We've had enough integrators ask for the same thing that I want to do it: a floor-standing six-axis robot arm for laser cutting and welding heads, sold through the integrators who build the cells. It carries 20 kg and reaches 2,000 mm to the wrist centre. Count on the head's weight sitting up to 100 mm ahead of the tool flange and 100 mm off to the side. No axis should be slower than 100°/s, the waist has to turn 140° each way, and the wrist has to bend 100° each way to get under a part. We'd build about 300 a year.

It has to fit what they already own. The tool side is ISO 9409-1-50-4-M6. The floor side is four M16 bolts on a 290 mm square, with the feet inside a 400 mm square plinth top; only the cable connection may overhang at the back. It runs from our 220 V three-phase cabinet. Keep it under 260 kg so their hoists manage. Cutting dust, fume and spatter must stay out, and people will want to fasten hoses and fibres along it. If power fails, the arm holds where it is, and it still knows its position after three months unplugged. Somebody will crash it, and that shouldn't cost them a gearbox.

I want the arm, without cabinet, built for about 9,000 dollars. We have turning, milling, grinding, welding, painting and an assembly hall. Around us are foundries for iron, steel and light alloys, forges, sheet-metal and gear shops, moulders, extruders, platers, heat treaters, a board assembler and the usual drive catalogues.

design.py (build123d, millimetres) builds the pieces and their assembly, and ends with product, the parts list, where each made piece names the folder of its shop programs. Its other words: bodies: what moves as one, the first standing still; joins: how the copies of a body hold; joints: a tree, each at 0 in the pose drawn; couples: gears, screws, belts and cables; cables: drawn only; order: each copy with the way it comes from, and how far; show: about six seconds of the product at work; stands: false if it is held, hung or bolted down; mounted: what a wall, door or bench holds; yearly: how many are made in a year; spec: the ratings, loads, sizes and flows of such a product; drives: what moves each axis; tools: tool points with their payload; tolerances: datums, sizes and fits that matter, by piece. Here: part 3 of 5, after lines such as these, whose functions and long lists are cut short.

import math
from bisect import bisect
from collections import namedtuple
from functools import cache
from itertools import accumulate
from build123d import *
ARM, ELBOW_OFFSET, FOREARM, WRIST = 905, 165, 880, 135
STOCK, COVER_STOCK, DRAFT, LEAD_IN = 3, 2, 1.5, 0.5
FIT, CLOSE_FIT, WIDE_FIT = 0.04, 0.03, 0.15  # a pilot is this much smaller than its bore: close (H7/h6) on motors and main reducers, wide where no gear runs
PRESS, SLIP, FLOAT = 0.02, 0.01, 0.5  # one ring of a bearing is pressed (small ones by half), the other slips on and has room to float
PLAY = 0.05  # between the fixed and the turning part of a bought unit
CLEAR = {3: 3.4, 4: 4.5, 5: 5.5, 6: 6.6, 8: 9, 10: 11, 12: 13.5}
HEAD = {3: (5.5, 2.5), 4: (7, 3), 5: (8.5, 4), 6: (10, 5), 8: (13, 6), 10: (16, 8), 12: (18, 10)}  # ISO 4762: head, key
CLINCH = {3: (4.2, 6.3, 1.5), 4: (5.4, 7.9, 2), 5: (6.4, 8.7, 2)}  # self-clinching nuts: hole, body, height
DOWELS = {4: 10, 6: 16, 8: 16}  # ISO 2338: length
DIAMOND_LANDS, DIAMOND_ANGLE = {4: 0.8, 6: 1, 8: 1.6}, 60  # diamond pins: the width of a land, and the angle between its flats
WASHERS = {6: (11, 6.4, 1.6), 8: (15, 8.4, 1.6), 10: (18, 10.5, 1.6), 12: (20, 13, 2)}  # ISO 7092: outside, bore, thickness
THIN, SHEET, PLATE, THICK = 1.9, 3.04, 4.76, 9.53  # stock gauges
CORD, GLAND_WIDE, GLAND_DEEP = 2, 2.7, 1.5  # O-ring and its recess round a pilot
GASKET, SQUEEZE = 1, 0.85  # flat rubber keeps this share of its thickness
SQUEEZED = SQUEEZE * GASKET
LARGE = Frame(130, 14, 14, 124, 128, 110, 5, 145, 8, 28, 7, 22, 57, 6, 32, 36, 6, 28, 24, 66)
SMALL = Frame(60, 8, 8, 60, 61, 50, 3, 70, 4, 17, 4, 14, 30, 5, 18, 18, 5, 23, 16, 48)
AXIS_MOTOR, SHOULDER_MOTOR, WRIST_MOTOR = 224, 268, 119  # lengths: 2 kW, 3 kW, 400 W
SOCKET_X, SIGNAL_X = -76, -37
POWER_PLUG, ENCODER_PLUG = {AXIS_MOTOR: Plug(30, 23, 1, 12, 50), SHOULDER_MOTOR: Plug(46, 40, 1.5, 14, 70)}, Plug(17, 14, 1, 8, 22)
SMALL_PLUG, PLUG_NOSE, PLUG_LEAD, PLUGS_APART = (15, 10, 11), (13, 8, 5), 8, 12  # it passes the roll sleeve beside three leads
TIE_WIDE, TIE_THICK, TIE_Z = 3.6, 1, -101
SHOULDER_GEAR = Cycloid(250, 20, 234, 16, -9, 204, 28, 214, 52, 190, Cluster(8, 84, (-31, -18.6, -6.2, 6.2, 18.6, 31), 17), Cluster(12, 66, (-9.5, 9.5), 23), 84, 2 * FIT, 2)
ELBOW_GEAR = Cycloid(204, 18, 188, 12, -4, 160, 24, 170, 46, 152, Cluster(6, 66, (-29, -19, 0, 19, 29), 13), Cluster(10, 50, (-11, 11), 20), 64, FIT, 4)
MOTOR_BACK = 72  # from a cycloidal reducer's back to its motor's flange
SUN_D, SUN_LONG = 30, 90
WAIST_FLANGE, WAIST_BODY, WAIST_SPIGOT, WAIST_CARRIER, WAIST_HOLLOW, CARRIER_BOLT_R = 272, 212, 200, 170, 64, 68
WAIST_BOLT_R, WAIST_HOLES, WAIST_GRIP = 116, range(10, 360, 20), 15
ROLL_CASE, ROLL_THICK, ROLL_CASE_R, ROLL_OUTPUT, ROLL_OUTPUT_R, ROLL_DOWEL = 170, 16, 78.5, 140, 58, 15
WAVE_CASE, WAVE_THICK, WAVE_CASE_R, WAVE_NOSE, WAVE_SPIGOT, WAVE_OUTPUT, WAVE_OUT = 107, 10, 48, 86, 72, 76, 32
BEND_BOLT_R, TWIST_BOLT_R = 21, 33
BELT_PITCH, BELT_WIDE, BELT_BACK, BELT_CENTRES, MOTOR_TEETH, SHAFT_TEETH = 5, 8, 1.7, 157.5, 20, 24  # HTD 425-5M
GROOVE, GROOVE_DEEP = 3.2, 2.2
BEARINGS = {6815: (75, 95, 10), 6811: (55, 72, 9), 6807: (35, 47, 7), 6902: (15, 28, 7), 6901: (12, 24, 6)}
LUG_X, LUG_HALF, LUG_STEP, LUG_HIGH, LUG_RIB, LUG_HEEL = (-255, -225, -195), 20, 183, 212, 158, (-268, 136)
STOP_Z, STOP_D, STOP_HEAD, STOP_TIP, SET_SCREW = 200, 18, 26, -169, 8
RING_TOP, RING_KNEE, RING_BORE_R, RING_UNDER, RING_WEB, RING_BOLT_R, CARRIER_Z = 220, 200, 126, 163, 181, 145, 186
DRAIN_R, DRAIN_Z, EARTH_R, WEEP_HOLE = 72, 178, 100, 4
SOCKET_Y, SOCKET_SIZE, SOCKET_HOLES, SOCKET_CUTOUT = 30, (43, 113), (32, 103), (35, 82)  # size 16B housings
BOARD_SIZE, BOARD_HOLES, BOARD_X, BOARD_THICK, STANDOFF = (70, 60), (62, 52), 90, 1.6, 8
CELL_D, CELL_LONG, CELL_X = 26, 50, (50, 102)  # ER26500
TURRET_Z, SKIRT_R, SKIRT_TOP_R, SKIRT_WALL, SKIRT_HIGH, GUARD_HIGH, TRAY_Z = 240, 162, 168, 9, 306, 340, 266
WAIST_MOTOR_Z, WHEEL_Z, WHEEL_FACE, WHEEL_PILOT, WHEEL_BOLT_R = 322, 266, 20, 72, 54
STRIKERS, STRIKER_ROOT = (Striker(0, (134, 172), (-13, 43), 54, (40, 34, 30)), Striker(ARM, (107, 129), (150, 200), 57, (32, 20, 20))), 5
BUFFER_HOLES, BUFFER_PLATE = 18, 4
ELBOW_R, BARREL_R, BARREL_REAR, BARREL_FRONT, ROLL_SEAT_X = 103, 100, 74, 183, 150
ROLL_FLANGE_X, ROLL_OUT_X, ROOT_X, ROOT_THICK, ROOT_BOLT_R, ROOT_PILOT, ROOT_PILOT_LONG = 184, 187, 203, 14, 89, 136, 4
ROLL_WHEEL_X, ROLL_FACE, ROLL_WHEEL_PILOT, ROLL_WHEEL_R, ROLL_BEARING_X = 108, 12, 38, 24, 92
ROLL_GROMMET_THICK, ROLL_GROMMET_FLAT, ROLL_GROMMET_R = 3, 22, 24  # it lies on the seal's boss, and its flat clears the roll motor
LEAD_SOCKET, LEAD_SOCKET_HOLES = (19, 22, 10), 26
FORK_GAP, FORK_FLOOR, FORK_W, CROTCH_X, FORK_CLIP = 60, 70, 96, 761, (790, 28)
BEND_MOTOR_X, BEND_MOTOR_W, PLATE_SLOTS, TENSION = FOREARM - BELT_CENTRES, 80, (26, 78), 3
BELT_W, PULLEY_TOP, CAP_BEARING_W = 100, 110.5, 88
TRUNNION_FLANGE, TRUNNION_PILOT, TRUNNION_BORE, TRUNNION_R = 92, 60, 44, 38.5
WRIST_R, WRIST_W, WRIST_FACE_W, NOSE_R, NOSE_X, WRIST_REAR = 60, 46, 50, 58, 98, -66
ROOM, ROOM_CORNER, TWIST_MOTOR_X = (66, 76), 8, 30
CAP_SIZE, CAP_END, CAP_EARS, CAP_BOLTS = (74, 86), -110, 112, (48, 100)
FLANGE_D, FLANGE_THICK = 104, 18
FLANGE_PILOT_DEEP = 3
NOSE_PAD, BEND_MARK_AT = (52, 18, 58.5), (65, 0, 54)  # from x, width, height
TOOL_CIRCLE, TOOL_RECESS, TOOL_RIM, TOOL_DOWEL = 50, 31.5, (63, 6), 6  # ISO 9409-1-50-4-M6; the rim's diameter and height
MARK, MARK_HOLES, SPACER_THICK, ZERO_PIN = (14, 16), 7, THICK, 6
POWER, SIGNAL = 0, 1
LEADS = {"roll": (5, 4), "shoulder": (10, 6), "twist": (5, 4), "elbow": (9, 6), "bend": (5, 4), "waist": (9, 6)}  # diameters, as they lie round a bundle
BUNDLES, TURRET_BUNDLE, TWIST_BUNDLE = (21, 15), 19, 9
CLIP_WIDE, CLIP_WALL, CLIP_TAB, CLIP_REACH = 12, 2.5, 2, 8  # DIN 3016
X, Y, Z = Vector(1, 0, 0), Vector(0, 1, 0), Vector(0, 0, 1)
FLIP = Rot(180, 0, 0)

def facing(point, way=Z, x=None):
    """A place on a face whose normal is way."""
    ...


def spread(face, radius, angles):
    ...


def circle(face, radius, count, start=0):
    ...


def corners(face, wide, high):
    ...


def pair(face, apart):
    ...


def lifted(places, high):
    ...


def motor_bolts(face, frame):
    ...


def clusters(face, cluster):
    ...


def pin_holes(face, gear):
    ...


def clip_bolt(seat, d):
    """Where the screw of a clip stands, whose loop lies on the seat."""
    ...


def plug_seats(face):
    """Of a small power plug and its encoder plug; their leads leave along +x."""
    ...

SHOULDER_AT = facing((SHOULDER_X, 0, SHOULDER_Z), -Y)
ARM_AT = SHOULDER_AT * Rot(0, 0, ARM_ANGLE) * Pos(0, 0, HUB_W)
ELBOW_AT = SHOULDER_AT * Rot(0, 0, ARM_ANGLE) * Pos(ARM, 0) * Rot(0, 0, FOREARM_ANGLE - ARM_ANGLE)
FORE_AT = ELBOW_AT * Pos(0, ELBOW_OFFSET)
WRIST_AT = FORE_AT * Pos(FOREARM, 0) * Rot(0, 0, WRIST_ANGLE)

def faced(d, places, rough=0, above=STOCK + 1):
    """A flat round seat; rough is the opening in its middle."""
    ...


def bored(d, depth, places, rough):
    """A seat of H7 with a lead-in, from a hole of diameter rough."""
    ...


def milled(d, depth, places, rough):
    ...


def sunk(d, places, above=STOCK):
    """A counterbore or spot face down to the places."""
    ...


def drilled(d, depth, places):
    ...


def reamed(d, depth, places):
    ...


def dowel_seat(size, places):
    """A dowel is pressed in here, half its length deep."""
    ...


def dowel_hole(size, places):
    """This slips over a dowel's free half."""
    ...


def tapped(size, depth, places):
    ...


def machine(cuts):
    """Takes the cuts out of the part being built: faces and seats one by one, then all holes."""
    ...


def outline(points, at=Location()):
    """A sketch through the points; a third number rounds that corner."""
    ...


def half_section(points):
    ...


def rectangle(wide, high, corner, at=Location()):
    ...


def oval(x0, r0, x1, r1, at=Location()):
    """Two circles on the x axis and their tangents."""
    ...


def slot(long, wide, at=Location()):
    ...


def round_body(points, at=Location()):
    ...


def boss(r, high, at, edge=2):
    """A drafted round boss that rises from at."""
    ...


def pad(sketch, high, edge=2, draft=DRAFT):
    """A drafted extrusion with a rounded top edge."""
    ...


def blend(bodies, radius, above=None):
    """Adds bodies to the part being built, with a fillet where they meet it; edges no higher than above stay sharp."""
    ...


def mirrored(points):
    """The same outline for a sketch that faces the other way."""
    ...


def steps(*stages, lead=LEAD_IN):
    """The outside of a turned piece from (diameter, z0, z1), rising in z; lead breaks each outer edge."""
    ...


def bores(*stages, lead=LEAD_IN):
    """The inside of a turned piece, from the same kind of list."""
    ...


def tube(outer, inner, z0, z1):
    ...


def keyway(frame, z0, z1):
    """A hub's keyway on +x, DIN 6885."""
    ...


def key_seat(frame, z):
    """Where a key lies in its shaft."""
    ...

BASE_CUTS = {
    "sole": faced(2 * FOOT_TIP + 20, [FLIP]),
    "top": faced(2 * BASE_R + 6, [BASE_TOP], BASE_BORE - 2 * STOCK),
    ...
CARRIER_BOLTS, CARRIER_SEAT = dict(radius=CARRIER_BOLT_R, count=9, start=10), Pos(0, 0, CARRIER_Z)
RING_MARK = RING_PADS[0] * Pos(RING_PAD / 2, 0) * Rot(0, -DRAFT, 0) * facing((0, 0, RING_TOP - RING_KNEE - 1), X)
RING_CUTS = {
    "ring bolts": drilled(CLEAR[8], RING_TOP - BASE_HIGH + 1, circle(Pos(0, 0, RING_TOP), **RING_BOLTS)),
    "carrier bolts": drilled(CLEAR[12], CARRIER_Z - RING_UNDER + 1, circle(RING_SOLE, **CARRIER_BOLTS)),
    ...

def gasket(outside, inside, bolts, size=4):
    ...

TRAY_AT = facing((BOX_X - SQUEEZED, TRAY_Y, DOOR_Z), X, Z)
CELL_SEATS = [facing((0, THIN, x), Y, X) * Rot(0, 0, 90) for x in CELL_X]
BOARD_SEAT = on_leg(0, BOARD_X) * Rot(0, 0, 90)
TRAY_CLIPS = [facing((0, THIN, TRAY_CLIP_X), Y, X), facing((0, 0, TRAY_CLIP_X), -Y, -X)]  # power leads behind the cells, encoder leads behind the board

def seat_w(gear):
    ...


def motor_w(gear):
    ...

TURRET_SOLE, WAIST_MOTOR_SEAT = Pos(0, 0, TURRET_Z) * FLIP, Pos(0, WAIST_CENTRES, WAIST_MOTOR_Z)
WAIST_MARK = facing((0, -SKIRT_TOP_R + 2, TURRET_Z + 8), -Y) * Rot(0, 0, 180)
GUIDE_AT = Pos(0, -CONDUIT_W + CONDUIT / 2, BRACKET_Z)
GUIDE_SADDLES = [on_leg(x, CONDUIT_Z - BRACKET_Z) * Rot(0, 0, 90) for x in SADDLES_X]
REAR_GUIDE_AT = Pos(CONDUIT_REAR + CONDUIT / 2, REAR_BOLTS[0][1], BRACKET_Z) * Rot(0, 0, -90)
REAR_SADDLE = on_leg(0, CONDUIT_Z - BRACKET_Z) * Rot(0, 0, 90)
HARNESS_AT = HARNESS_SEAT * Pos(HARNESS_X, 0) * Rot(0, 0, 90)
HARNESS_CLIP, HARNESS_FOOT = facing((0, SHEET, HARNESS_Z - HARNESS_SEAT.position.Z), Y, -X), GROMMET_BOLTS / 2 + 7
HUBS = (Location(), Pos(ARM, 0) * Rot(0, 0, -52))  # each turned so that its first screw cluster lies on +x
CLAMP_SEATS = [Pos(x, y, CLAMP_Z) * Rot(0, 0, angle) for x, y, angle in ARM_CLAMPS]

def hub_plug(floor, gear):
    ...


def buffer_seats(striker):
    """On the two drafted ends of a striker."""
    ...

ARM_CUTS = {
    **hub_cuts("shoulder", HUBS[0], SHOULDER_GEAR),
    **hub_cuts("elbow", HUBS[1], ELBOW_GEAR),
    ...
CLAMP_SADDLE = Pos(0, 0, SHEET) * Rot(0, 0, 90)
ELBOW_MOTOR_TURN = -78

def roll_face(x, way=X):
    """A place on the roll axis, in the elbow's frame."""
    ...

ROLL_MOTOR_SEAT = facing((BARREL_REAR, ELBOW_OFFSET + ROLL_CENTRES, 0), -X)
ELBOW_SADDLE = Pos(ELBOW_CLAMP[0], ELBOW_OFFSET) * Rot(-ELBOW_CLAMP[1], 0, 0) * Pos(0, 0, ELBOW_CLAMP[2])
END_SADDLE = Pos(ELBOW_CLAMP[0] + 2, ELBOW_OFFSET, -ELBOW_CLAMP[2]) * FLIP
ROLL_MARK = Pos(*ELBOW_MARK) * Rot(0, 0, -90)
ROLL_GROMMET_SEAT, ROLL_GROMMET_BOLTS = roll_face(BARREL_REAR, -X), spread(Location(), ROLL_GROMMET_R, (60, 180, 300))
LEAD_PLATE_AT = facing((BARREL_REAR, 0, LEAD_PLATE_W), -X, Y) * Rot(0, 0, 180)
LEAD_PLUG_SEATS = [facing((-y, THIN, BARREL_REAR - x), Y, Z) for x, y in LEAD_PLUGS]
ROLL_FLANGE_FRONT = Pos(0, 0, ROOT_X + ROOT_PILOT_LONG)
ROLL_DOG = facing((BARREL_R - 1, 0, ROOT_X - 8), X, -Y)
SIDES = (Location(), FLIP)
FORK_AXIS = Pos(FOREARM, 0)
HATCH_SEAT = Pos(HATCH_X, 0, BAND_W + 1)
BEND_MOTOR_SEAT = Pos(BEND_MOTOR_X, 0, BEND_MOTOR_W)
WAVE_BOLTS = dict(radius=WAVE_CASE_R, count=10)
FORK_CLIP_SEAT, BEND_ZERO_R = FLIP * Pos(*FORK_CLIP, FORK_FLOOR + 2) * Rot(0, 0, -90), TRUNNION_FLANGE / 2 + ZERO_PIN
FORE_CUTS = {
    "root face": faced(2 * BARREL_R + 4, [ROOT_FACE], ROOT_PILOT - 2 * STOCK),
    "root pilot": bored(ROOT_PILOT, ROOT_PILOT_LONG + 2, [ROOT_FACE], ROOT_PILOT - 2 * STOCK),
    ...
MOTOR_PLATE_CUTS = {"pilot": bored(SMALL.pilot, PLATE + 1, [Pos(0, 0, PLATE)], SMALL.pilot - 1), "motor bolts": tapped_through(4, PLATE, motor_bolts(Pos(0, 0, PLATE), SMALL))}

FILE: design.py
@cache
def motor_plate_outline():
    side = [(-31, 31, 3), (-20, 45, 3), (22, 45, 3), (31, 31, 3)]
    with BuildSketch() as sketch:
        add(outline(mirrored(side) + side[::-1]))
        Circle(SMALL.pilot / 2 - 0.5, mode=Mode.SUBTRACT)
        with GridLocations(*PLATE_SLOTS, 2, 2):
            SlotCenterToCenter(TENSION, CLEAR[5], mode=Mode.SUBTRACT)
    return sketch.sketch


@cache
def make_motor_plate():
    with BuildPart() as part:
        extrude(motor_plate_outline(), PLATE)
        machine(MOTOR_PLATE_CUTS)
    return part.part


def pulley_r(teeth):
    return teeth * BELT_PITCH / math.pi / 2 - 0.57


def pulley_section(teeth, low):
    r = pulley_r(teeth)
    return steps((22, low, BELT_W - 2), (2 * r + 5, BELT_W - 2, BELT_W), (2 * r, BELT_W, PULLEY_TOP), lead=0.3) + bores((SMALL.shaft, low, PULLEY_TOP), lead=0.3)


def pulley(teeth, low):
    with BuildPart() as part:
        revolve(half_section(pulley_section(teeth, low)), Axis.Z)
        with BuildSketch(Plane.XY.offset(BELT_W)):
            with PolarLocations(pulley_r(teeth) - GROOVE_DEEP + GROOVE, teeth):
                SlotOverall(2 * GROOVE, GROOVE)
        extrude(amount=PULLEY_TOP - BELT_W, mode=Mode.SUBTRACT)
        add(keyway(SMALL, low, PULLEY_TOP), mode=Mode.SUBTRACT)
    return part.part


MOTOR_PULLEY, SHAFT_PULLEY = (MOTOR_TEETH, BEND_MOTOR_W + SMALL.shoulder), (SHAFT_TEETH, CAP_BEARING_W + BEARINGS[6902][2])


@cache
def make_motor_pulley():
    return pulley(*MOTOR_PULLEY)


@cache
def make_shaft_pulley():
    return pulley(*SHAFT_PULLEY)


BEND_INPUT_W = FORK_FLOOR + WAVE_THICK
# The input shaft is held between the cap's lip and a shoulder in the reducer's output; a spacer takes the wave generator's thrust to the pilot bearing.
END_FLOAT = 0.3
INNER_BEARING_W = BEND_INPUT_W - 26 + END_FLOAT
HUB_SPACER = (17, 5.9 - END_FLOAT)
SHAFT_KEYS = ((BEND_INPUT_W - 4, SMALL.key_long), (PULLEY_TOP - 7.5, 10))  # middle and length
INPUT_SHAFT_CUTS = {"end bolt": tapped(5, 10, [Pos(0, 0, PULLEY_TOP - 0.5)])}


@cache
def input_shaft_blank():
    inner, outer = INNER_BEARING_W + BEARINGS[6901][2], SHAFT_PULLEY[1] - 0.3
    with BuildPart() as part:
        revolve(half_section([(0, INNER_BEARING_W), *steps((BEARINGS[6901][0] + PRESS / 2, INNER_BEARING_W, inner), (SMALL.shaft - FIT / 2, inner, CAP_BEARING_W - 2), (18, CAP_BEARING_W - 2, CAP_BEARING_W),
                                                           (BEARINGS[6902][0] - SLIP, CAP_BEARING_W, outer), (SMALL.shaft - FIT / 2, outer, PULLEY_TOP - 0.5), lead=0.3), (0, PULLEY_TOP - 0.5)]), Axis.Z)
    return part.part


@cache
def make_input_shaft():
    with BuildPart() as part:
        add(input_shaft_blank())
        for w, long in SHAFT_KEYS:
            extrude(slot(long, SMALL.key, key_seat(SMALL, w)), SMALL.key, mode=Mode.SUBTRACT)
        machine(INPUT_SHAFT_CUTS)
    return part.part


@cache
def make_hub_spacer():
    with BuildPart() as part:
        revolve(half_section(steps((HUB_SPACER[0], 0, HUB_SPACER[1]), lead=0.2) + bores((SMALL.shaft, 0, HUB_SPACER[1]), lead=0.2)), Axis.Z)
    return part.part


BEARING_CAP_CUTS = {"bolts": drilled(CLEAR[5], 6, circle(Pos(0, 0, BEND_INPUT_W + 5), **WAVE_BOLTS))}


@cache
def make_bearing_cap():
    low, top = BEND_INPUT_W, SHAFT_PULLEY[1]
    with BuildPart() as part:
        revolve(half_section(steps((WAVE_CASE, low, low + 5), (82, low + 5, low + 10), (40, low + 10, top + 2))
                             + bores((WAVE_SPIGOT, low, CAP_BEARING_W - 1), (BEARINGS[6902][1] - PRESS / 2, CAP_BEARING_W - 1, top), (24, top, top + 2))), Axis.Z)
        machine(BEARING_CAP_CUTS)
    return part.part


TRUNNION_CUTS = {"bolts": drilled(CLEAR[5], 7, circle(Pos(0, 0, 6), TRUNNION_R, 6))}


@cache
def make_trunnion():
    d, _, wide = BEARINGS[6811]
    shoulder = WRIST_FACE_W - FORK_FLOOR
    with BuildPart() as part:
        revolve(half_section(steps((d - SLIP, shoulder - wide, shoulder + FLOAT), (TRUNNION_PILOT - FIT, shoulder + FLOAT, 0), (TRUNNION_FLANGE, 0, 6)) + bores((TRUNNION_BORE, shoulder - wide, 6), lead=1.5)), Axis.Z)
        machine(TRUNNION_CUTS)
    return part.part


# ================================================================ wrist
BEND_FACE, TRUNNION_FACE = (side * Pos(0, 0, WRIST_FACE_W) for side in SIDES)
BEND_OUT_W = BEND_INPUT_W - WAVE_OUT
NOSE_FACE, CAP_FACE, TWIST_MOTOR_SEAT = facing((NOSE_X, 0, 0), X), facing((WRIST_REAR, 0, 0), -X), facing((TWIST_MOTOR_X, 0, 0), -X)
TWIST_SEAT = NOSE_FACE * Pos(0, 0, -WAVE_THICK)
HEAD_SEAT = facing((0, 0, ROOM[1] / 2 + 2), -Z)
BEND_HEADS = circle(HEAD_SEAT, BEND_BOLT_R, 8)
BEND_MARK, BEND_ZERO = Pos(*BEND_MARK_AT) * Rot(0, 0, -90), FLIP * Pos(BEND_ZERO_R, 0, FORK_GAP - 4)
WRIST_CUTS = {
    "output face": faced(90, [BEND_FACE]),
    "output pilot": bored(WAVE_OUTPUT, WRIST_FACE_W - BEND_OUT_W, [BEND_FACE], 0),
    "output bolts": drilled(CLEAR[6], 12, circle(Pos(0, 0, BEND_OUT_W), BEND_BOLT_R, 8)),
    "output dowel": dowel_seat(4, spread(Pos(0, 0, BEND_OUT_W), TWIST_BOLT_R, [0])),
    "mark flat": sunk(34, [BEND_MARK], 5),
    "mark bolts": tapped(3, 7, pair(BEND_MARK, MARK_HOLES)),
    "zero hole": reamed(ZERO_PIN, 10, [BEND_ZERO]),
    "bearing face": faced(90, [TRUNNION_FACE], 58),
    "bearing seat": bored(BEARINGS[6811][1] - PRESS, BEARINGS[6811][2], [TRUNNION_FACE], 58),
    "bearing relief": milled(BEARINGS[6811][1] - 6, 4, lifted([TRUNNION_FACE], -BEARINGS[6811][2]), 58),
    "head seat": faced(54, [HEAD_SEAT], 0, 3),
    "nose face": faced(2 * NOSE_R + 4, [NOSE_FACE], 64),
    "case bore": bored(WAVE_CASE, WAVE_THICK, [NOSE_FACE], 64),
    "spigot way": milled(WAVE_SPIGOT + 1, 5, [TWIST_SEAT], 64),
    "case bolts": tapped(5, 12, circle(TWIST_SEAT, **WAVE_BOLTS)),
    "case dowel": dowel_seat(4, spread(TWIST_SEAT, WAVE_CASE_R, [90])),
    "cap face": faced(150, [CAP_FACE]),
    "cap bolts": tapped(4, 10, corners(CAP_FACE, *CAP_BOLTS)),
    "motor bore": milled(SMALL.pilot, 17, lifted([TWIST_MOTOR_SEAT * FLIP], 16), SMALL.pilot - 2 * STOCK),
    "motor bolts": tapped(4, 10, motor_bolts(TWIST_MOTOR_SEAT, SMALL)),
}
MOTOR_POCKET = ROOM[0] - 3


@cache
def wrist_casting():
    rear = WRIST_REAR - STOCK
    with BuildPart() as part:
        revolve(half_section([(0, -WRIST_FACE_W - STOCK), (43, -WRIST_FACE_W - STOCK), (44, -WRIST_W), (WRIST_R - 1.5, -WRIST_W, 10), (WRIST_R, 0),
                              (WRIST_R - 1.5, WRIST_W, 10), (44, WRIST_W), (43, WRIST_FACE_W + STOCK), (0, WRIST_FACE_W + STOCK)]), Axis.Z)
        blend(round_body([(0, 20), (42, 20), (44, 42, 20), (NOSE_R, 70, 20), (NOSE_R, NOSE_X + STOCK), (0, NOSE_X + STOCK)], facing((0, 0, 0), X)), 6)
        add([pad(rectangle(50, CAP_SIZE[0] + 5, 2, side * Pos(rear + 25, 0)), WRIST_W - 2, 1.5) for side in SIDES])
        add([pad(rectangle(18, CAP_BOLTS[0] + 17, 2, side * Pos(rear + 9, 0, WRIST_W - 6)), CAP_EARS / 2 - WRIST_W + 6, 1.5) for side in SIDES])
        start, wide, high = NOSE_PAD
        add([pad(rectangle(NOSE_X + 2 - start, wide, 1.5, Pos((start + NOSE_X + 2) / 2, 0, high - 14)), 14, 0.5), boss(6, 14, BEND_ZERO * Pos(0, 0, -14), 1)])
        # the motor's room and the way to the reducer
        extrude(rectangle(*ROOM, ROOM_CORNER, TWIST_MOTOR_SEAT * Pos(0, 0, 2)), 120, mode=Mode.SUBTRACT)
        add(round_body([(0, 20), (SMALL.pilot / 2 - STOCK, 20), (SMALL.pilot / 2 - STOCK, TWIST_MOTOR_X + 13), (32, TWIST_MOTOR_X + 22, 5), (32, NOSE_X + STOCK), (0, NOSE_X + STOCK)], facing((0, 0, 0), X)), mode=Mode.SUBTRACT)
        add(Solid.make_cylinder(27, 30, Plane(TRUNNION_FACE * Pos(0, 0, -20))), mode=Mode.SUBTRACT)
    return part.part


@cache
def make_wrist_housing():
    with BuildPart() as part:
        add(wrist_casting())
        extrude(rectangle(MOTOR_POCKET, MOTOR_POCKET, ROOM_CORNER, TWIST_MOTOR_SEAT), 3, mode=Mode.SUBTRACT)
        machine(WRIST_CUTS)
    return part.part


CAP_HIGH, CAP_FOOT, CAP_WALL = WRIST_REAR - CAP_END - GASKET, 8, 4
MOTOR_CAP_CUTS = {"bolts": drilled(CLEAR[4], CAP_FOOT + 1, corners(FLIP, *CAP_BOLTS))}


@cache
def make_motor_cap():
    with BuildPart() as part:
        extrude(rectangle(CAP_SIZE[0], CAP_EARS, 6), CAP_FOOT)
        extrude(rectangle(*CAP_SIZE, 6), CAP_HIGH)
        chamfer(part.faces().sort_by(Axis.Z)[-1].edges(), 1)
        extrude(rectangle(*ROOM, ROOM_CORNER + 2), CAP_HIGH - CAP_WALL, mode=Mode.SUBTRACT)
        machine(MOTOR_CAP_CUTS)
    return part.part


@cache
def make_cap_gasket():
    return gasket(rectangle(CAP_SIZE[0], CAP_EARS, 6), rectangle(*ROOM, ROOM_CORNER + 2), corners(Location(), *CAP_BOLTS))


TOOL_FACE = Pos(0, 0, FLANGE_THICK)
TWIST_MARK = facing((0, FLANGE_D / 2 - 1, (FLANGE_THICK - TOOL_RIM[1]) / 2), Y, X)
FLANGE_HEADS = circle(TOOL_FACE * Pos(0, 0, -TOOL_RIM[1] - 5), TWIST_BOLT_R, 8, 22.5)  # the heads end flush with the step behind the rim
TOOL_FLANGE_CUTS = {
    "mark flat": sunk(28, [TWIST_MARK]),
    "head seats": sunk(9.5, FLANGE_HEADS, TOOL_RIM[1] + 6),
    "output bolts": drilled(CLEAR[5], FLANGE_THICK - TOOL_RIM[1] - 5, FLANGE_HEADS),
    "output dowel": dowel_seat(4, spread(Pos(0, 0, FLANGE_PILOT_DEEP) * FLIP, TWIST_BOLT_R, [180])),
    "tool bolts": tapped(6, 10, circle(TOOL_FACE, TOOL_CIRCLE / 2, 4, 45)),
    "tool dowel": reamed(TOOL_DOWEL, 8, spread(TOOL_FACE, TOOL_CIRCLE / 2, [0])),
    "mark bolts": tapped(3, 7, pair(TWIST_MARK, MARK_HOLES)),
}


@cache
def make_tool_flange():
    with BuildPart() as part:
        revolve(half_section([*steps((FLANGE_D, 0, FLANGE_THICK - TOOL_RIM[1]), (TOOL_RIM[0], FLANGE_THICK - TOOL_RIM[1], FLANGE_THICK)), (TOOL_RECESS / 2 + LEAD_IN, FLANGE_THICK), (TOOL_RECESS / 2, FLANGE_THICK - LEAD_IN), (TOOL_RECESS / 2, FLANGE_THICK - 6),
                              (0, FLANGE_THICK - 6), (0, FLANGE_PILOT_DEEP), (WAVE_OUTPUT / 2, FLANGE_PILOT_DEEP), (WAVE_OUTPUT / 2, LEAD_IN), (WAVE_OUTPUT / 2 + LEAD_IN, 0)]), Axis.Z)
        machine(TOOL_FLANGE_CUTS)
    return part.part


# ================================================================ bought parts inside
def ring(outer, inner, z0, z1):
    with BuildPart() as part:
        revolve(tube(outer, inner, z0, z1), Axis.Z)
    return part.part


def turned(points, cuts=None):
    with BuildPart() as part:
        revolve(half_section(points), Axis.Z)
        machine(cuts or {})
    return part.part


def hex_socket(key, top, deep):
    with BuildSketch(Plane.XY.offset(top)) as sketch:
        RegularPolygon(key / 2, 6, major_radius=False)
    extrude(sketch.sketch, -deep, mode=Mode.SUBTRACT)


@cache
def make_screw(size, long):
    """ISO 4762."""
    r, (head, key), tip = size / 2, HEAD[size], min(0.6, 0.12 * size)
    with BuildPart() as part:
        revolve(half_section([(0, -long), (r - tip, -long), (r, tip - long), (r, 0), (head / 2, 0), (head / 2, 0.9 * size), (head / 2 - 0.09 * size, size), (0, size)]), Axis.Z)
        hex_socket(key, size, 0.55 * size)
    return part.part


@cache
def make_button_screw(size, long):
    """ISO 7380."""
    r, head, high, tip = size / 2, 0.95 * size, 0.55 * size, 0.12 * size
    with BuildPart() as part:
        revolve(half_section([(0, -long), (r - tip, -long), (r, tip - long), (r, 0), (head, 0), (head, 0.15 * high), (0.9 * head, 0.4 * high), (0.42 * head, high), (0, high)]), Axis.Z)
        hex_socket(0.6 * size, high, 0.6 * high)
    return part.part


@cache
def make_set_screw():
    with BuildPart() as part:
        revolve(half_section([(0, -SET_SCREW), (2.4, -SET_SCREW), (3, 0.6 - SET_SCREW), (3, 0), (0, 0)]), Axis.Z)
        hex_socket(3, 0, 3.1)
    return part.part


@cache
def make_grease_plug():
    with BuildPart() as part:
        revolve(half_section([(0, -10), (4.4, -10), (5, -9.4), (5, 0), (7.5, 0), (7.5, 3, 0.5), (0, 3)]), Axis.Z)
        hex_socket(5, 3, 5)
    return part.part


@cache
def make_standoff():
    return ring(4.2, 3, 0, STANDOFF)


@cache
def make_zero_plug():
    """It shuts the fork's gauge hole from under the far cover."""
    return turned([(0, -8), *steps((ZERO_PIN, -8, 0), (9, 0, 2), lead=0.3), (0, 2)])


@cache
def make_clinch_nut(size):
    hole, body, high = CLINCH[size]
    return turned([(size / 2, -0.9), (hole / 2, -0.9), (hole / 2, 0), (body / 2, 0), (body / 2, high), (size / 2, high)])


@cache
def make_dowel(d, long):
    """ISO 2338."""
    return turned([(0, 0), *steps((d, 0, long), lead=d / 10), (0, long)])


@cache
def make_diamond_pin(d, long):
    """The lower half is pressed in; four flats leave the head two lands, on the y axis."""
    half, slope = DIAMOND_LANDS[d] / 2, math.tan(math.radians(DIAMOND_ANGLE / 2))
    tip = math.sqrt(((d - FIT) / 2) ** 2 - half ** 2) + half / slope
    with BuildPart() as part:
        revolve(half_section([(0, 0), *steps((d + PRESS, 0, long / 2))[:2], ((d + PRESS) / 2, long / 2), ((d - FIT) / 2, long / 2), *steps((d - FIT, long / 2, long))[2:], (0, long)]), Axis.Z)
        with BuildSketch(Plane.XY.offset(long / 2)):
            Circle(d)
            Polygon((tip * slope, 0), (0, tip), (-tip * slope, 0), (0, -tip), mode=Mode.SUBTRACT)
        extrude(amount=long / 2, mode=Mode.SUBTRACT)
    return part.part


@cache
def make_washer(size):
    outer, bore, thick = WASHERS[size]
    return ring(outer, bore, 0, thick)


@cache
def make_buffer(high, wide, thick):
    """A polyurethane block, bonded to a steel plate on which its screws bear."""
    with BuildPart() as part:
        extrude(rectangle(high, wide, 2), thick)
        chamfer(part.faces().sort_by(Axis.Z)[-1].edges(), 1)
        seats = pair(Pos(0, 0, BUFFER_PLATE), BUFFER_HOLES)
        machine({"head seats": sunk(9.5, seats, thick), "bolts": drilled(CLEAR[5], BUFFER_PLATE + 1, seats)})
    return part.part


@cache
def make_earth_lug():
    """A ring terminal; its wire leaves along +x."""
    with BuildPart() as part:
        extrude(oval(0, 5, 9, 2.5), 0.8)
        add(ring(5, 0, 0, 9).moved(facing((8, 0, 2.7), X)))
        Cylinder(2.65, 2, mode=Mode.SUBTRACT)
    return part.part


@cache
def make_o_ring(bore):
    with BuildPart() as part:
        Torus((bore + CORD) / 2, CORD / 2)
    return part.part

@cache
def make_key(wide, long):
    """DIN 6885 A."""
    with BuildPart() as part:
        extrude(slot(long, wide), wide)
    return part.part


def raceway(number, play=0):
    """The inner ring's land, and the groove that the balls run in."""
    d, outer, wide = BEARINGS[number]
    land, groove = d / 2 + 0.16 * (outer - d) + play, d / 2 + 0.1 * (outer - d) + play
    return [(land, 0.3), (land, 0.3 * wide + play), (groove, 0.3 * wide + play), (groove, 0.7 * wide - play), (land, 0.7 * wide - play), (land, wide - 0.3)]


@cache
def make_inner_ring(number):
    d, _, wide = BEARINGS[number]
    race = raceway(number)
    return turned([(race[0][0] - 0.1, 0), *race, (race[0][0] - 0.1, wide), *bores((d, 0, wide), lead=0.3)])


@cache
def make_outer_ring(number):
    """With the balls and seals."""
    d, outer, wide = BEARINGS[number]
    lip = outer / 2 - 0.15 * (outer - d)
    return turned([(lip, 0.3), (lip, 0), *steps((outer, 0, wide), lead=0.3), (lip, wide), (lip, wide - 0.3), *raceway(number, PLAY)[::-1]])


@cache
def make_lip_seal(d, outer, wide):
    r, rim = d / 2, outer / 2
    return turned([(rim, 0), (rim, wide), (r + 0.5, wide), (r + 0.5, 2.5), (r - 0.2, 1.5), (r + 1, 0.5), (r + 2.5, 0.5), (r + 2.5, wide - 1.5), (rim - 1.5, wide - 1.5), (rim - 1.5, 0)])


def motor_outline(frame, z, more=0):
    """The square case, with its corners set back for the screws; more draws the sockets' side out."""
    half, cut = frame.body / 2, frame.waist / math.sqrt(2) - frame.body / 2
    side = [(x, y, frame.corner / 4) for x, y in ((half, cut), (cut, half), (-cut, half), (-half - more, cut - more))]
    return outline(side + mirrored(side)[::-1], Pos(0, 0, z))


def stator_end(frame, long):
    return frame.brake + frame.cap - long


def power_socket(long):
    """Of a large motor."""
    return facing((SOCKET_X, 0, stator_end(LARGE, long) + POWER_PLUG[long].d / 2 + 3), -X)


@cache
def make_stator(frame, long):
    """Flange, wound stator, bearings and a large motor's socket for power and brake; the shaft points to +z."""
    end, core = stator_end(frame, long), 0.55 * frame.body
    with BuildPart() as part:
        extrude(rectangle(frame.square, frame.square, frame.corner), -frame.flange)
        extrude(motor_outline(frame, end), -end)
        revolve(half_section([(0, -1), *steps((frame.pilot - CLOSE_FIT, -1, frame.pilot_high)), (0, frame.pilot_high)]), Axis.Z)
        with PolarLocations(frame.circle / 2, 4, 45):
            Cylinder(CLEAR[frame.bolt] / 2, 2 * frame.flange, mode=Mode.SUBTRACT)
        # cooling grooves
        with Locations((0, 0, (end - frame.flange) / 2)), PolarLocations(frame.body / 2, 3, -90, 270), Locations(*[(0, k * frame.body / 8) for k in (-1, 0, 1)]):
            Box(frame.body / 20, frame.body / 20, -end - 3 * frame.flange, mode=Mode.SUBTRACT)
        if frame is LARGE:
            plug = POWER_PLUG[long]
            extrude(rectangle(plug.d + 4, plug.d + 4, 4, power_socket(long)), SOCKET_X + frame.body / 2)
            extrude(rectangle(52, 70, 3, facing((0, frame.body / 2 - 4, end + 45), Y)), 5.5)
            add(ring(plug.thread, 0, 0, plug.deep).moved(power_socket(long)))
        add([ring(frame.collar + 2 * PLAY, 0, end, frame.pilot_high), ring(core + 1, 0, end + frame.flange, -frame.flange)], mode=Mode.SUBTRACT)
    return part.part


@cache
def make_rotor(frame, long):
    """Shaft with magnets, brake disc and code disc."""
    end, core, brake = stator_end(frame, long), 0.55 * frame.body, frame.cap - long
    stages = ((0.5 * frame.cap_d, 8 - long, 9 - long), (6, 9 - long, brake), (frame.collar, brake, brake + 4), (0.7 * frame.body, brake + 4, brake + 8), (frame.collar, brake + 8, end + frame.flange + PLAY),
              (core, end + frame.flange + PLAY, -frame.flange - PLAY), (frame.collar, -frame.flange - PLAY, frame.shoulder), (frame.shaft - FIT / 2, frame.shoulder, frame.tip))
    with BuildPart() as part:
        revolve(half_section([(0, 8 - long), *steps(*stages, lead=0.3), (0, frame.tip)]), Axis.Z)
        extrude(slot(frame.key_long, frame.key, key_seat(frame, frame.key_at)), frame.key, mode=Mode.SUBTRACT)
        machine(rotor_cuts(frame))
    return part.part


def rotor_cuts(frame):
    return {"end bolt": tapped(frame.end, 2.5 * frame.end, [Pos(0, 0, frame.tip)])}


@cache
def make_brake(frame, long):
    """Spring-applied, released by 24 V."""
    low = frame.cap - long
    with BuildPart() as part:
        extrude(motor_outline(frame, low), frame.brake)
        add([ring(frame.collar + 1, 0, low, low + frame.brake), ring(0.7 * frame.body + 2, 0, low + 3.7, low + 8.3)], mode=Mode.SUBTRACT)
    return part.part


def signal_socket(frame, long):
    """On a small motor, the socket for power and brake stands here too."""
    return facing((SIGNAL_X, 0, frame.cap / 2 - long), -X) if frame is LARGE else facing((-frame.cap_d / 2 - 1, 0, frame.cap / 2 - long), -X, Z)


def plug_noses(face):
    """Adds two small sockets to the part being built, each with a barb for its plug's latch."""
    long, wide, high = (size - 0.1 for size in PLUG_NOSE)
    for seat in plug_seats(face):
        extrude(rectangle(long, wide, 1, seat), high)
        extrude(half_section([(-long / 2, 1.5), (-long / 2, 3), (-long / 2 - 0.45, 1.8), (-long / 2 - 0.45, 1.5)]).moved(seat), 1, both=True)


@cache
def make_encoder(frame, long):
    socket = signal_socket(frame, long)
    with BuildPart() as part:
        extrude(rectangle(frame.cap_d, frame.cap_d, frame.cap_d / 4, Pos(0, 0, -long)), frame.cap)
        chamfer(part.faces().sort_by(Axis.Z)[0].edges(), 1.5)
        if frame is LARGE:
            extrude(rectangle(18, frame.cap - 5, 2, socket), -6)
            add(ring(ENCODER_PLUG.thread, 0, 0, ENCODER_PLUG.deep).moved(socket))
        else:
            extrude(rectangle(SMALL_PLUG[0], PLUGS_APART + SMALL_PLUG[1], 1, socket), -6)
            plug_noses(socket)
        add([ring(0.5 * frame.cap_d + 4, 0, 6 - long, 11 - long), ring(8, 0, 6 - long, frame.cap - long)], mode=Mode.SUBTRACT)
    return part.part


@cache
def make_small_plug():
    """A coded angle plug with a latch; its lead leaves along +x."""
    with BuildPart() as part:
        extrude(rectangle(*SMALL_PLUG[:2], 1), SMALL_PLUG[2])
        extrude(rectangle(*PLUG_NOSE[:2], 1), PLUG_NOSE[2], mode=Mode.SUBTRACT)
        with BuildSketch(Plane.YZ.offset(-SMALL_PLUG[0] / 2)):
            with Locations((0, 2.3)):
                Rectangle(2.2, 1.7)
            with GridLocations(5, 0, 2, 1):
                Rectangle(0.5, 2 * PLUG_NOSE[2])
        extrude(amount=2, mode=Mode.SUBTRACT)
    return part.part


@cache
def make_cable_tie():
    """As it lies round a small motor and its two leads."""
    inside = motor_outline(SMALL, 0, PLUG_LEAD + LEADS["twist"][POWER] / 2 + (SMALL.cap_d - SMALL.body) / 2 + 1)
    with BuildPart() as part:
        with BuildSketch():
            add(inside)
            offset(amount=TIE_THICK)
            with PolarLocations(SMALL.waist / 2 + 2.5, 1, 45):
                Rectangle(4, 6)
            add(inside, mode=Mode.SUBTRACT)
        extrude(amount=TIE_WIDE)
    return part.part


@cache
def make_angle_plug(plug):
    """A keyed round plug with a coupling nut; its lead leaves along +x."""
    d, thread, _, deep, long = plug
    with BuildPart() as part:
        revolve(half_section([(0, deep), (thread / 2, deep), (thread / 2, 0), (d / 2, 0), (d / 2, deep + 4), (0.42 * d, deep + 5), (0.42 * d, long, 0.3 * d), (0, long)]), Axis.Z)
        add(ring(0.6 * d, 0, 0, 0.8 * d).moved(facing((0, 0, long - 0.42 * d), X)))
    return part.part


def cycloid_case_cuts(gear):
    face = Pos(0, 0, gear.thick)
    return {"bolts": drilled(CLEAR[8], gear.thick + 1, circle(face, gear.circle / 2, gear.bolts, gear.start)),
            "pin holes": reamed(ZERO_PIN, gear.thick + 1, pin_holes(face, gear))}


def cycloid_races(gear):
    """Bore and outside of the main bearings, and where each begins."""
    return gear.carrier - 36, gear.carrier - 4, (8 - gear.deep, gear.out - 38)


@cache
def make_cycloid_case(gear):
    """Pin ring and flange; z = 0 is the flange's seat."""
    bore, outer, (rear, front) = cycloid_races(gear)
    inside = ((outer, -gear.deep, rear + 12), (outer - 12, rear + 12, front), (outer, front, front + 12), (gear.carrier + 1, front + 12, gear.out - 12), (gear.carrier + 10, gear.out - 12, gear.out - 4))
    return turned(steps((gear.spigot - CLOSE_FIT, -gear.deep, 0), (gear.flange, 0, gear.thick), (gear.body, gear.thick, gear.out - 4)) + bores(*inside, lead=0.2), cycloid_case_cuts(gear))


def carrier_cuts(gear):
    face = Pos(0, 0, gear.out)
    return {"small": tapped(gear.small.size, 2 * gear.small.size + 1, clusters(face, gear.small)), "large": tapped(gear.large.size, 2 * gear.large.size - 2, clusters(face, gear.large)),
            "grease way": drilled(8, 26, hub_plug(face, gear)), "dowel": dowel_hole(8, spread(face, gear.plug, [-60]))}


@cache
def make_cycloid_carrier(gear):
    """Output flange, with its crankshafts and discs."""
    bore, outer, (rear, front) = cycloid_races(gear)
    outside = steps((bore + 16, -gear.deep, rear - PLAY), (bore, rear - PLAY, front + 12 + PLAY), (bore + 16, front + 12 + PLAY, front + 13), (gear.carrier - gear.play, front + 13, gear.out))
    return turned(outside + bores((SUN_D + 1, -gear.deep, gear.out)), carrier_cuts(gear))


@cache
def make_cycloid_bearing(gear):
    """One of the angular-contact pair."""
    bore, outer, _ = cycloid_races(gear)
    return ring(outer, bore + 2 * PLAY, 0, 12)


@cache
def make_sun_shaft(gear):
    """The reducer's input gear, in its motor's frame."""
    with BuildPart() as part:
        revolve(half_section(steps((40, LARGE.shoulder, 64), (24, 64, MOTOR_BACK + 2), (SUN_D, MOTOR_BACK + 2, SUN_LONG))
                             + bores((LARGE.shaft, LARGE.shoulder, LARGE.tip + 1), (CLEAR[LARGE.end], LARGE.tip + 1, SUN_LONG))), Axis.Z)
        add(keyway(LARGE, LARGE.shoulder, LARGE.tip), mode=Mode.SUBTRACT)
    return part.part


CARRIER_LOW, INPUT_TOP = CARRIER_Z - TURRET_Z, WHEEL_Z - TURRET_Z
WAIST_HEADS, CARRIER_SOLE = spread(Pos(0, 0, -WAIST_GRIP) * FLIP, WAIST_BOLT_R, WAIST_HOLES), Pos(0, 0, CARRIER_LOW) * FLIP
WAIST_CASE_CUTS = {"head seats": sunk(17.5, WAIST_HEADS, 4), "bolts": drilled(CLEAR[10], WAIST_GRIP + 1, WAIST_HEADS), "dowel": dowel_hole(8, [Pos(WAIST_BOLT_R, 0)])}
WAIST_CARRIER_CUTS = {"bolts": tapped(12, 22, circle(CARRIER_SOLE, **CARRIER_BOLTS)), "grease way": drilled(8, 70, spread(CARRIER_SOLE, DRAIN_R, [-90])),
                      "dowel": dowel_hole(8, [Pos(0, 0, -TURRET_Z) * place * FLIP for place in RING_CUTS["carrier dowel"].places])}
WAIST_INPUT_CUTS = {"bolts": tapped(6, 11, circle(Pos(0, 0, INPUT_TOP), WHEEL_BOLT_R, 6))}


@cache
def make_waist_case():
    return turned(steps((WAIST_BODY, -48, -18), (WAIST_FLANGE, -18, 0), (WAIST_SPIGOT - CLOSE_FIT, 0, 16)) + bores((188, -48, -28), (172, -28, -6), (188, -6, 16), lead=0.2), WAIST_CASE_CUTS)


@cache
def make_waist_carrier():
    return turned(steps((WAIST_CARRIER - FIT, CARRIER_LOW, -40 - PLAY), (158, -40 - PLAY, 6 + PLAY), (WAIST_CARRIER, 6 + PLAY, 14))
                  + bores((WAIST_HOLLOW, CARRIER_LOW, -14 - PLAY), (96, -14 - PLAY, 14)), WAIST_CARRIER_CUTS)


@cache
def make_waist_main_bearing():
    return ring(188, 158 + 2 * PLAY, 0, 12)


@cache
def make_waist_input():
    return turned(steps((96 - 2 * PLAY, -14, 16), (124, 16, INPUT_TOP), (WHEEL_PILOT - FIT, INPUT_TOP, INPUT_TOP + 3)) + bores((WAIST_HOLLOW, -14, INPUT_TOP + 3)), WAIST_INPUT_CUTS)


ROLL_OUT, ROLL_IN = ROLL_OUT_X - ROLL_SEAT_X, ROLL_WHEEL_X - ROLL_SEAT_X
ROLL_CASE_CUTS = {"bolts": drilled(CLEAR[6], ROLL_THICK + 1, circle(Pos(0, 0, ROLL_THICK), ROLL_CASE_R, 12, 15)), "dowel": dowel_hole(6, spread(FLIP, ROLL_CASE_R, [0]))}
ROLL_OUTPUT_CUTS = {"bolts": tapped(6, 14, circle(Pos(0, 0, ROLL_OUT), ROLL_OUTPUT_R, 12)), "dowel": dowel_hole(6, spread(Pos(0, 0, ROLL_OUT), ROLL_OUTPUT_R, [ROLL_DOWEL]))}
ROLL_INPUT_CUTS = {"bolts": tapped(4, 10, circle(Pos(0, 0, ROLL_IN) * FLIP, ROLL_WHEEL_R, 6))}


@cache
def make_roll_case():
    return turned(steps((128, -24, 0), (ROLL_CASE - CLOSE_FIT, 0, ROLL_THICK)) + bores((56 + 2 * PLAY, -24, -14), (108, -14, 2), (136, 2, ROLL_THICK), lead=0.2), ROLL_CASE_CUTS)


@cache
def make_roll_output():
    return turned(steps((107, -13, 2 + PLAY), (112, 2 + PLAY, ROLL_THICK + PLAY), (ROLL_OUTPUT - FIT, ROLL_THICK + PLAY, ROLL_OUT))
                  + bores((101, -13, 8), (56 + 2 * PLAY, 8, 30 + PLAY), (32, 30 + PLAY, ROLL_OUT)), ROLL_OUTPUT_CUTS)


@cache
def make_roll_cross_roller():
    return ring(136, 112 + 2 * PLAY, 2, ROLL_THICK)


@cache
def make_roll_wave_generator():
    return turned(steps((ROLL_WHEEL_PILOT - FIT, ROLL_IN - 3, ROLL_IN), (56, ROLL_IN, -12), (100, -12, 4), (56, 4, 30)) + bores((31, ROLL_IN - 3, 30)), ROLL_INPUT_CUTS)


WAVE_CASE_CUTS = {"bolts": drilled(CLEAR[5], WAVE_THICK + 1, circle(Pos(0, 0, WAVE_THICK), **WAVE_BOLTS)), "dowel": reamed(4, WAVE_THICK + 1, spread(Pos(0, 0, WAVE_THICK), WAVE_CASE_R, [90]))}
BEND_OUTPUT_CUTS = {"bolts": tapped(6, 10, circle(Pos(0, 0, WAVE_OUT), BEND_BOLT_R, 8)), "dowel": dowel_hole(4, spread(Pos(0, 0, WAVE_OUT), TWIST_BOLT_R, [0]))}
TWIST_OUTPUT_CUTS = {"bolts": tapped(5, 9, circle(Pos(0, 0, WAVE_OUT), TWIST_BOLT_R, 8, 22.5)), "dowel": dowel_hole(4, spread(Pos(0, 0, WAVE_OUT), TWIST_BOLT_R, [180]))}
TWIST_HUB = TWIST_MOTOR_X - NOSE_X + WAVE_THICK  # the twist motor's flange, in its reducer's frame
TWIST_WEB = TWIST_HUB + SMALL.tip + 7


@cache
def make_wave_case():
    """Circular spline and flange of a size 25 strain-wave unit; the output points to +z."""
    return turned(steps((WAVE_SPIGOT - FIT, -4, 0), (WAVE_CASE - FIT, 0, WAVE_THICK), (WAVE_NOSE - FIT, WAVE_THICK, WAVE_OUT - 4))
                  + bores((62.5, -4, 10), (78, 10, 19), (WAVE_OUTPUT + 2 * PLAY, 19, WAVE_OUT - 4), lead=0.2), WAVE_CASE_CUTS)


def wave_output(cuts):
    """Flexspline cup and output flange."""
    return turned(steps((62, -2, 10 + PLAY), (64, 10 + PLAY, 19 + PLAY), (WAVE_OUTPUT - FIT, 19 + PLAY, WAVE_OUT), lead=0.3)
                  + bores((60, -2, 18), (BEARINGS[6901][1] + SLIP, 18, 26), (20, 26, WAVE_OUT), lead=0.3), cuts)


@cache
def make_bend_output():
    return wave_output(BEND_OUTPUT_CUTS)


@cache
def make_twist_output():
    return wave_output(TWIST_OUTPUT_CUTS)


@cache
def make_wave_cross_roller():
    return ring(78, 64 + 2 * PLAY, 10, 19)


def wave_generator(low, key_top, *inside):
    with BuildPart() as part:
        revolve(half_section(steps((26, low, 0), (60 - 2 * PLAY, 0, 9), (26, 9, 14)) + bores(*inside, lead=0.3)), Axis.Z)
        add(keyway(SMALL, low, key_top), mode=Mode.SUBTRACT)
    return part.part


@cache
def make_bend_wave_generator():
    return wave_generator(-6, 14, (SMALL.shaft, -6, 14))


@cache
def make_twist_wave_generator():
    low, tip = TWIST_HUB + SMALL.shoulder, TWIST_HUB + SMALL.tip + 1
    return wave_generator(low, tip, (SMALL.shaft, low, tip), (CLEAR[5], tip, TWIST_WEB), (12, TWIST_WEB, 14))


def belt_line(offset):
    """The belt's loop, at a distance outside the pulleys."""
    return oval(BEND_MOTOR_X, pulley_r(MOTOR_TEETH) + offset, FOREARM, pulley_r(SHAFT_TEETH) + offset, Pos(0, 0, BELT_W + 1))


@cache
def make_belt():
    loop = belt_line(0.57).wire()
    count, nose = round(loop.length / BELT_PITCH), loop.param_at_point((FOREARM + pulley_r(SHAFT_TEETH) + 0.57, 0, BELT_W + 1))
    spots = [(nose + k / count) % 1 for k in range(count)]
    with BuildPart() as part:
        with BuildSketch(Plane.XY.offset(BELT_W + 1)):
            add(belt_line(BELT_BACK).moved(Pos(0, 0, -BELT_W - 1)))
            add(belt_line(0).moved(Pos(0, 0, -BELT_W - 1)), mode=Mode.SUBTRACT)
            with Locations(*[tuple(loop @ t + Z.cross(loop % t) * 1.1)[:2] for t in spots]):
                Circle(1.4)
        extrude(amount=BELT_WIDE)
    return part.part


STRAP = 1.5


@cache
def make_saddle(d, span, size):
    """A two-hole strap of two bands, for a round thing that lies along y."""
    r, foot = d / 2, span / 2 + size + 1
    with BuildPart() as part:
        extrude(outline([(-foot, 0), (foot, 0), (foot, STRAP), (r + STRAP, STRAP), (r + STRAP, d + STRAP, r + STRAP - 0.1), (-r - STRAP, d + STRAP, r + STRAP - 0.1), (-r - STRAP, STRAP), (-foot, STRAP)], Location(Plane.XZ)), 5.5, both=True)
        extrude(outline([(-r, 0), (r, 0), (r, d, r - 0.1), (-r, d, r - 0.1)], Location(Plane.XZ)), 6, both=True, mode=Mode.SUBTRACT)
        with Locations((0, 0, d / 2 + 5)):
            Box(2 * d, 5, d, mode=Mode.SUBTRACT)
        with Locations(*pair(Location(), span)):
            Cylinder(CLEAR[size] / 2, 2 * STRAP, mode=Mode.SUBTRACT)
    return part.part


@cache
def make_clip(d):
    """A rubber-lined P-clip, drawn shut round a bundle that lies along y."""
    r, loop = d / 2 + CLIP_WALL, facing((0, -CLIP_WIDE / 2, d / 2 + CLIP_WALL), Y)
    with BuildPart() as part:
        extrude(outline([(-2, -5), (d / 2 + CLIP_REACH + 5, -5, 3), (d / 2 + CLIP_REACH + 5, 5, 3), (-2, 5)]), CLIP_TAB)
        add(ring(2 * r - 0.2, d, 0, CLIP_WIDE).moved(loop))
        machine({"bolt": drilled(CLEAR[5], CLIP_TAB + 1, [clip_bolt(Pos(0, 0, CLIP_TAB), d)])})
    return part.part


@cache
def make_cell():
    return turned([(0, -CELL_LONG / 2), (CELL_D / 2, -CELL_LONG / 2, 1), (CELL_D / 2, CELL_LONG / 2, 1), (0, CELL_LONG / 2)])


SOCKET_FLANGE, SOCKET_DEEP = 4, 24


@cache
def make_bulkhead_socket(columns, rows):
    """A size 16B housing with its insert."""
    with BuildPart() as part:
        extrude(rectangle(*SOCKET_SIZE, 4), SOCKET_FLANGE)
        extrude(rectangle(SOCKET_SIZE[0] - 3, 92, 5), 21)
        extrude(rectangle(SOCKET_CUTOUT[0] - 1, SOCKET_CUTOUT[1] - 4, 3), -SOCKET_DEEP)
        extrude(rectangle(34, 80, 3, Pos(0, 0, 12)), 10, mode=Mode.SUBTRACT)
        with Locations((0, 0, 12)), GridLocations(7, 7, columns, rows):
            Box(2, 2, 12)
        with GridLocations(*SOCKET_HOLES, 2, 2):
            Cylinder(CLEAR[4] / 2, 2 * SOCKET_FLANGE, mode=Mode.SUBTRACT)
    return part.part


@cache
def make_socket_lever():
    """The housing's latch, lying shut along one side."""
    with BuildPart() as part:
        extrude(outline([(-40, 15, 2), (40, 15, 2), (40, 22, 2), (-40, 22, 2)], facing((SOCKET_SIZE[0] / 2 - 1.5, 0, 0), X)), 4)
    return part.part


@cache
def make_lead_socket():
    """Two small sockets on one foot; their leads come in at the +x end."""
    with BuildPart() as part:
        extrude(rectangle(LEAD_SOCKET_HOLES + 7, 12, 2), 3)
        extrude(rectangle(*LEAD_SOCKET[:2], 1), LEAD_SOCKET[2])
        plug_noses(Pos(0, 0, LEAD_SOCKET[2]))
        with Locations(*pair(Location(), LEAD_SOCKET_HOLES)):
            Cylinder(CLEAR[3] / 2, 6, mode=Mode.SUBTRACT)
    return part.part


# ================================================================ where things stand
Motor = namedtuple("Motor", "frame long at rotor_at body rotor")


def joint_motor(axis, gear, turn):
    return axis * Pos(0, 0, motor_w(gear)) * Rot(0, 0, turn)


ROLL_MOTOR_AT, TWIST_MOTOR_AT = ELBOW_AT * ROLL_MOTOR_SEAT * FLIP, WRIST_AT * TWIST_MOTOR_SEAT * FLIP
MOTORS = {
    "waist": Motor(LARGE, AXIS_MOTOR, *[WAIST_MOTOR_SEAT * FLIP] * 2, "turret", "waist rotor"),
    "shoulder": Motor(LARGE, SHOULDER_MOTOR, *[joint_motor(SHOULDER_AT, SHOULDER_GEAR, 90)] * 2, "turret", "shoulder rotor"),
    "elbow": Motor(LARGE, AXIS_MOTOR, *[joint_motor(ELBOW_AT, ELBOW_GEAR, ELBOW_MOTOR_TURN)] * 2, "elbow", "elbow rotor"),
    "roll": Motor(SMALL, WRIST_MOTOR, ROLL_MOTOR_AT * Rot(0, 0, 90), ROLL_MOTOR_AT, "elbow", "roll rotor"),
    "bend": Motor(SMALL, WRIST_MOTOR, FORE_AT * BEND_MOTOR_SEAT, FORE_AT * BEND_MOTOR_SEAT * Rot(0, 0, 180 / MOTOR_TEETH), "forearm", "bend rotor"),
    "twist": Motor(SMALL, WRIST_MOTOR, TWIST_MOTOR_AT * Rot(0, 0, 90), TWIST_MOTOR_AT, "wrist", "twist rotor"),
}
BIG, AXIS_MOTORS, WRIST_MOTORS = ("waist", "shoulder", "elbow"), ("waist", "elbow"), ("roll", "bend", "twist")
PLUG_TURNS = {"waist": (0, 0), "shoulder": (-45, 0), "elbow": (180, 180)}
POWER_PLUGS = {axis: MOTORS[axis].at * power_socket(MOTORS[axis].long) * Rot(0, 0, PLUG_TURNS[axis][0]) for axis in BIG}
SIGNAL_PLUGS = {axis: MOTORS[axis].at * signal_socket(LARGE, MOTORS[axis].long) * Rot(0, 0, PLUG_TURNS[axis][1]) for axis in BIG}
SMALL_PLUGS = {axis: plug_seats(MOTORS[axis].at * signal_socket(SMALL, WRIST_MOTOR)) for axis in WRIST_MOTORS}

WAIST_AT, WHEEL_AT = Pos(0, 0, TURRET_Z), Pos(0, 0, WHEEL_Z)
SHOULDER_CASE_AT, ELBOW_CASE_AT = SHOULDER_AT * Pos(0, 0, seat_w(SHOULDER_GEAR)), ELBOW_AT * Pos(0, 0, seat_w(ELBOW_GEAR))
SHOULDER_CARRIER_AT, ELBOW_CARRIER_AT = (ARM_AT * hub * Pos(0, 0, -gear.out) for hub, gear in zip(HUBS, (SHOULDER_GEAR, ELBOW_GEAR)))
ROLL_AT, ROLL_WHEEL_AT, ROLL_FLANGE_AT = ELBOW_AT * roll_face(ROLL_SEAT_X), ELBOW_AT * roll_face(ROLL_WHEEL_X, -X), ELBOW_AT * roll_face(0)
ROLL_SLEEVE_AT, ROLL_BEARING_AT = ROLL_FLANGE_AT * ROLL_FLANGE_FRONT * FLIP, ELBOW_AT * roll_face(ROLL_BEARING_X, -X)
BEND_AT, BEND_OUTPUT_AT, SHAFT_AT = FORE_AT * FORK_AXIS * Pos(0, 0, BEND_INPUT_W) * FLIP, WRIST_AT * Pos(0, 0, BEND_INPUT_W) * FLIP, FORE_AT * FORK_AXIS
TWIST_AT, TOOL_AT = WRIST_AT * TWIST_SEAT, WRIST_AT * facing((WRIST - FLANGE_THICK, 0, 0), X)
TRUNNION_BEARING_AT = WRIST_AT * Pos(0, 0, -WRIST_FACE_W)
GROMMET_PLATE_AT, ZERO_PLUG_AT = ELBOW_AT * ROLL_GROMMET_SEAT * Pos(0, 0, SQUEEZE * ROLL_GROMMET_THICK), FORE_AT * FORE_CUTS["zero hole"].places[0]
COVERS_AT = [FORE_AT * side * Pos(0, 0, FORK_W + SQUEEZED) for side in SIDES]
HATCHES_AT, MOTOR_CAP_AT = [FORE_AT * side * HATCH_SEAT * Pos(0, 0, SQUEEZED) for side in SIDES], WRIST_AT * CAP_FACE * Pos(0, 0, SQUEEZED)
UNDER_COVER = Pos(0, 0, -(GASKET + SQUEEZED) / 2)
SET_SCREW_AT, EARTH_AT = BASE_CUTS["stop set screw"].places[0] * Pos(0, 0, STOP_D / 2 - FIT / 2 + SET_SCREW - LUG_HALF + 1), RING_CUTS["earth bolt"].places[0]
BOARD_AT = TRAY_AT * BOARD_SEAT * Pos(0, 0, STANDOFF - THIN)
CELLS_AT = [TRAY_AT * seat * facing((0, 0, CELL_D / 2), Y) for seat in CELL_SEATS]
LEAD_SOCKETS = {axis: ELBOW_AT * LEAD_PLATE_AT * seat for axis, seat in zip(("bend", "twist"), LEAD_PLUG_SEATS)}
LEAD_PLUGS_AT = {axis: plug_seats(place * Pos(0, 0, LEAD_SOCKET[2])) for axis, place in LEAD_SOCKETS.items()}
# Waist, shoulder, elbow and bend are zeroed with a 6 mm gauge pin through their zero holes: turret to ring, each hub to its reducer's case with the arm upright and
# the elbow square, and far cheek to wrist. The marks are a check by eye: those of the waist meet tip to tip, the others point at lines that are scribed at calibration.
SPACERS = {"forearm": ROLL_FLANGE_AT * ROLL_DOG, "base": RING_MARK}
MARKS = {"turret": WAIST_MARK, "elbow": ELBOW_AT * ROLL_MARK, "forearm": SPACERS["forearm"] * Pos(0, 0, SPACER_THICK), "flange": TOOL_AT * TWIST_MARK,
         "wrist": WRIST_AT * BEND_MARK, "base": SPACERS["base"] * Pos(0, 0, SPACER_THICK)}
SADDLES = {"turret": [*[GUIDE_AT * seat for seat in GUIDE_SADDLES], REAR_GUIDE_AT * REAR_SADDLE], "lower arm": [ARM_AT * seat * CLAMP_SADDLE for seat in CLAMP_SEATS],
           "elbow": [ELBOW_AT * ELBOW_SADDLE * Pos(0, 0, SHEET), ELBOW_AT * END_SADDLE]}
CLIPS = {"power": ("base", BUNDLES[POWER], TRAY_AT * TRAY_CLIPS[POWER]), "signal": ("base", BUNDLES[SIGNAL], TRAY_AT * TRAY_CLIPS[SIGNAL]),
         "turret": ("turret", TURRET_BUNDLE, HARNESS_AT * HARNESS_CLIP), "fork": ("forearm", TWIST_BUNDLE, FORE_AT * FORK_CLIP_SEAT)}
BUFFERS = {f"{joint} buffer-{k + 1}": ARM_AT * seat for joint, striker in zip(("Shoulder", "Elbow"), STRIKERS) for k, seat in enumerate(buffer_seats(striker))}


def over(frame, cut, high=0):
    """The places of a cut's holes in the product, raised by the thickness of what is screwed on."""
    return [frame * place * Pos(0, 0, high) for place in cut.places]


def motor_screws(axis, long):
    motor = MOTORS[axis]
    return motor.body, f"Screw M{motor.frame.bolt}x{long}", motor_bolts(motor.at * Pos(0, 0, -motor.frame.flange) * FLIP, motor.frame)


def motor_key(axis):
    motor = MOTORS[axis]
    return motor.rotor, f"Key {motor.frame.key}x{motor.frame.key_long}", [motor.rotor_at * key_seat(motor.frame, motor.frame.key_at)]


def end_screw(axis, piece, z):
    return MOTORS[axis].rotor, piece, [MOTORS[axis].rotor_at * Pos(0, 0, z)]


def o_ring(body, bore, frame, cut):
    return body, f"O-ring {bore}", over(frame, cut, -GLAND_DEEP / 2)


def nuts(body, frame, cut):
    return body, f"Clinch nut M{cut.d}", [place * FLIP for place in over(frame, cut, -cut.depth)]


def dowels(body, frame, cut):
    return body, f"Dowel {cut.d}x{DOWELS[cut.d]}", over(frame, cut, -cut.depth)


def diamond_pin(body, frame, cut, pilot=Location()):
    """Its lands stand square to the line from the pilot's axis: the pilot centres the joint, and the pin only clocks it."""
    centre = (cut.places[0].inverse() * pilot).position
    return body, f"Diamond pin {cut.d}x{DOWELS[cut.d]}", [place * Rot(0, 0, math.degrees(math.atan2(centre.Y, centre.X))) for place in over(frame, cut, -cut.depth)]


def hub_sets(name, size, long):
    """One size of a hub's screws, and their washers."""
    seats = ARM_CUTS[f"{name} seats"]
    return {f"{name} washers": ("lower arm", f"Washer M{size}", over(ARM_AT, seats)), f"{name} screws": ("lower arm", f"Screw M{size}x{long}", over(ARM_AT, seats, WASHERS[size][2]))}


HERE = Location()
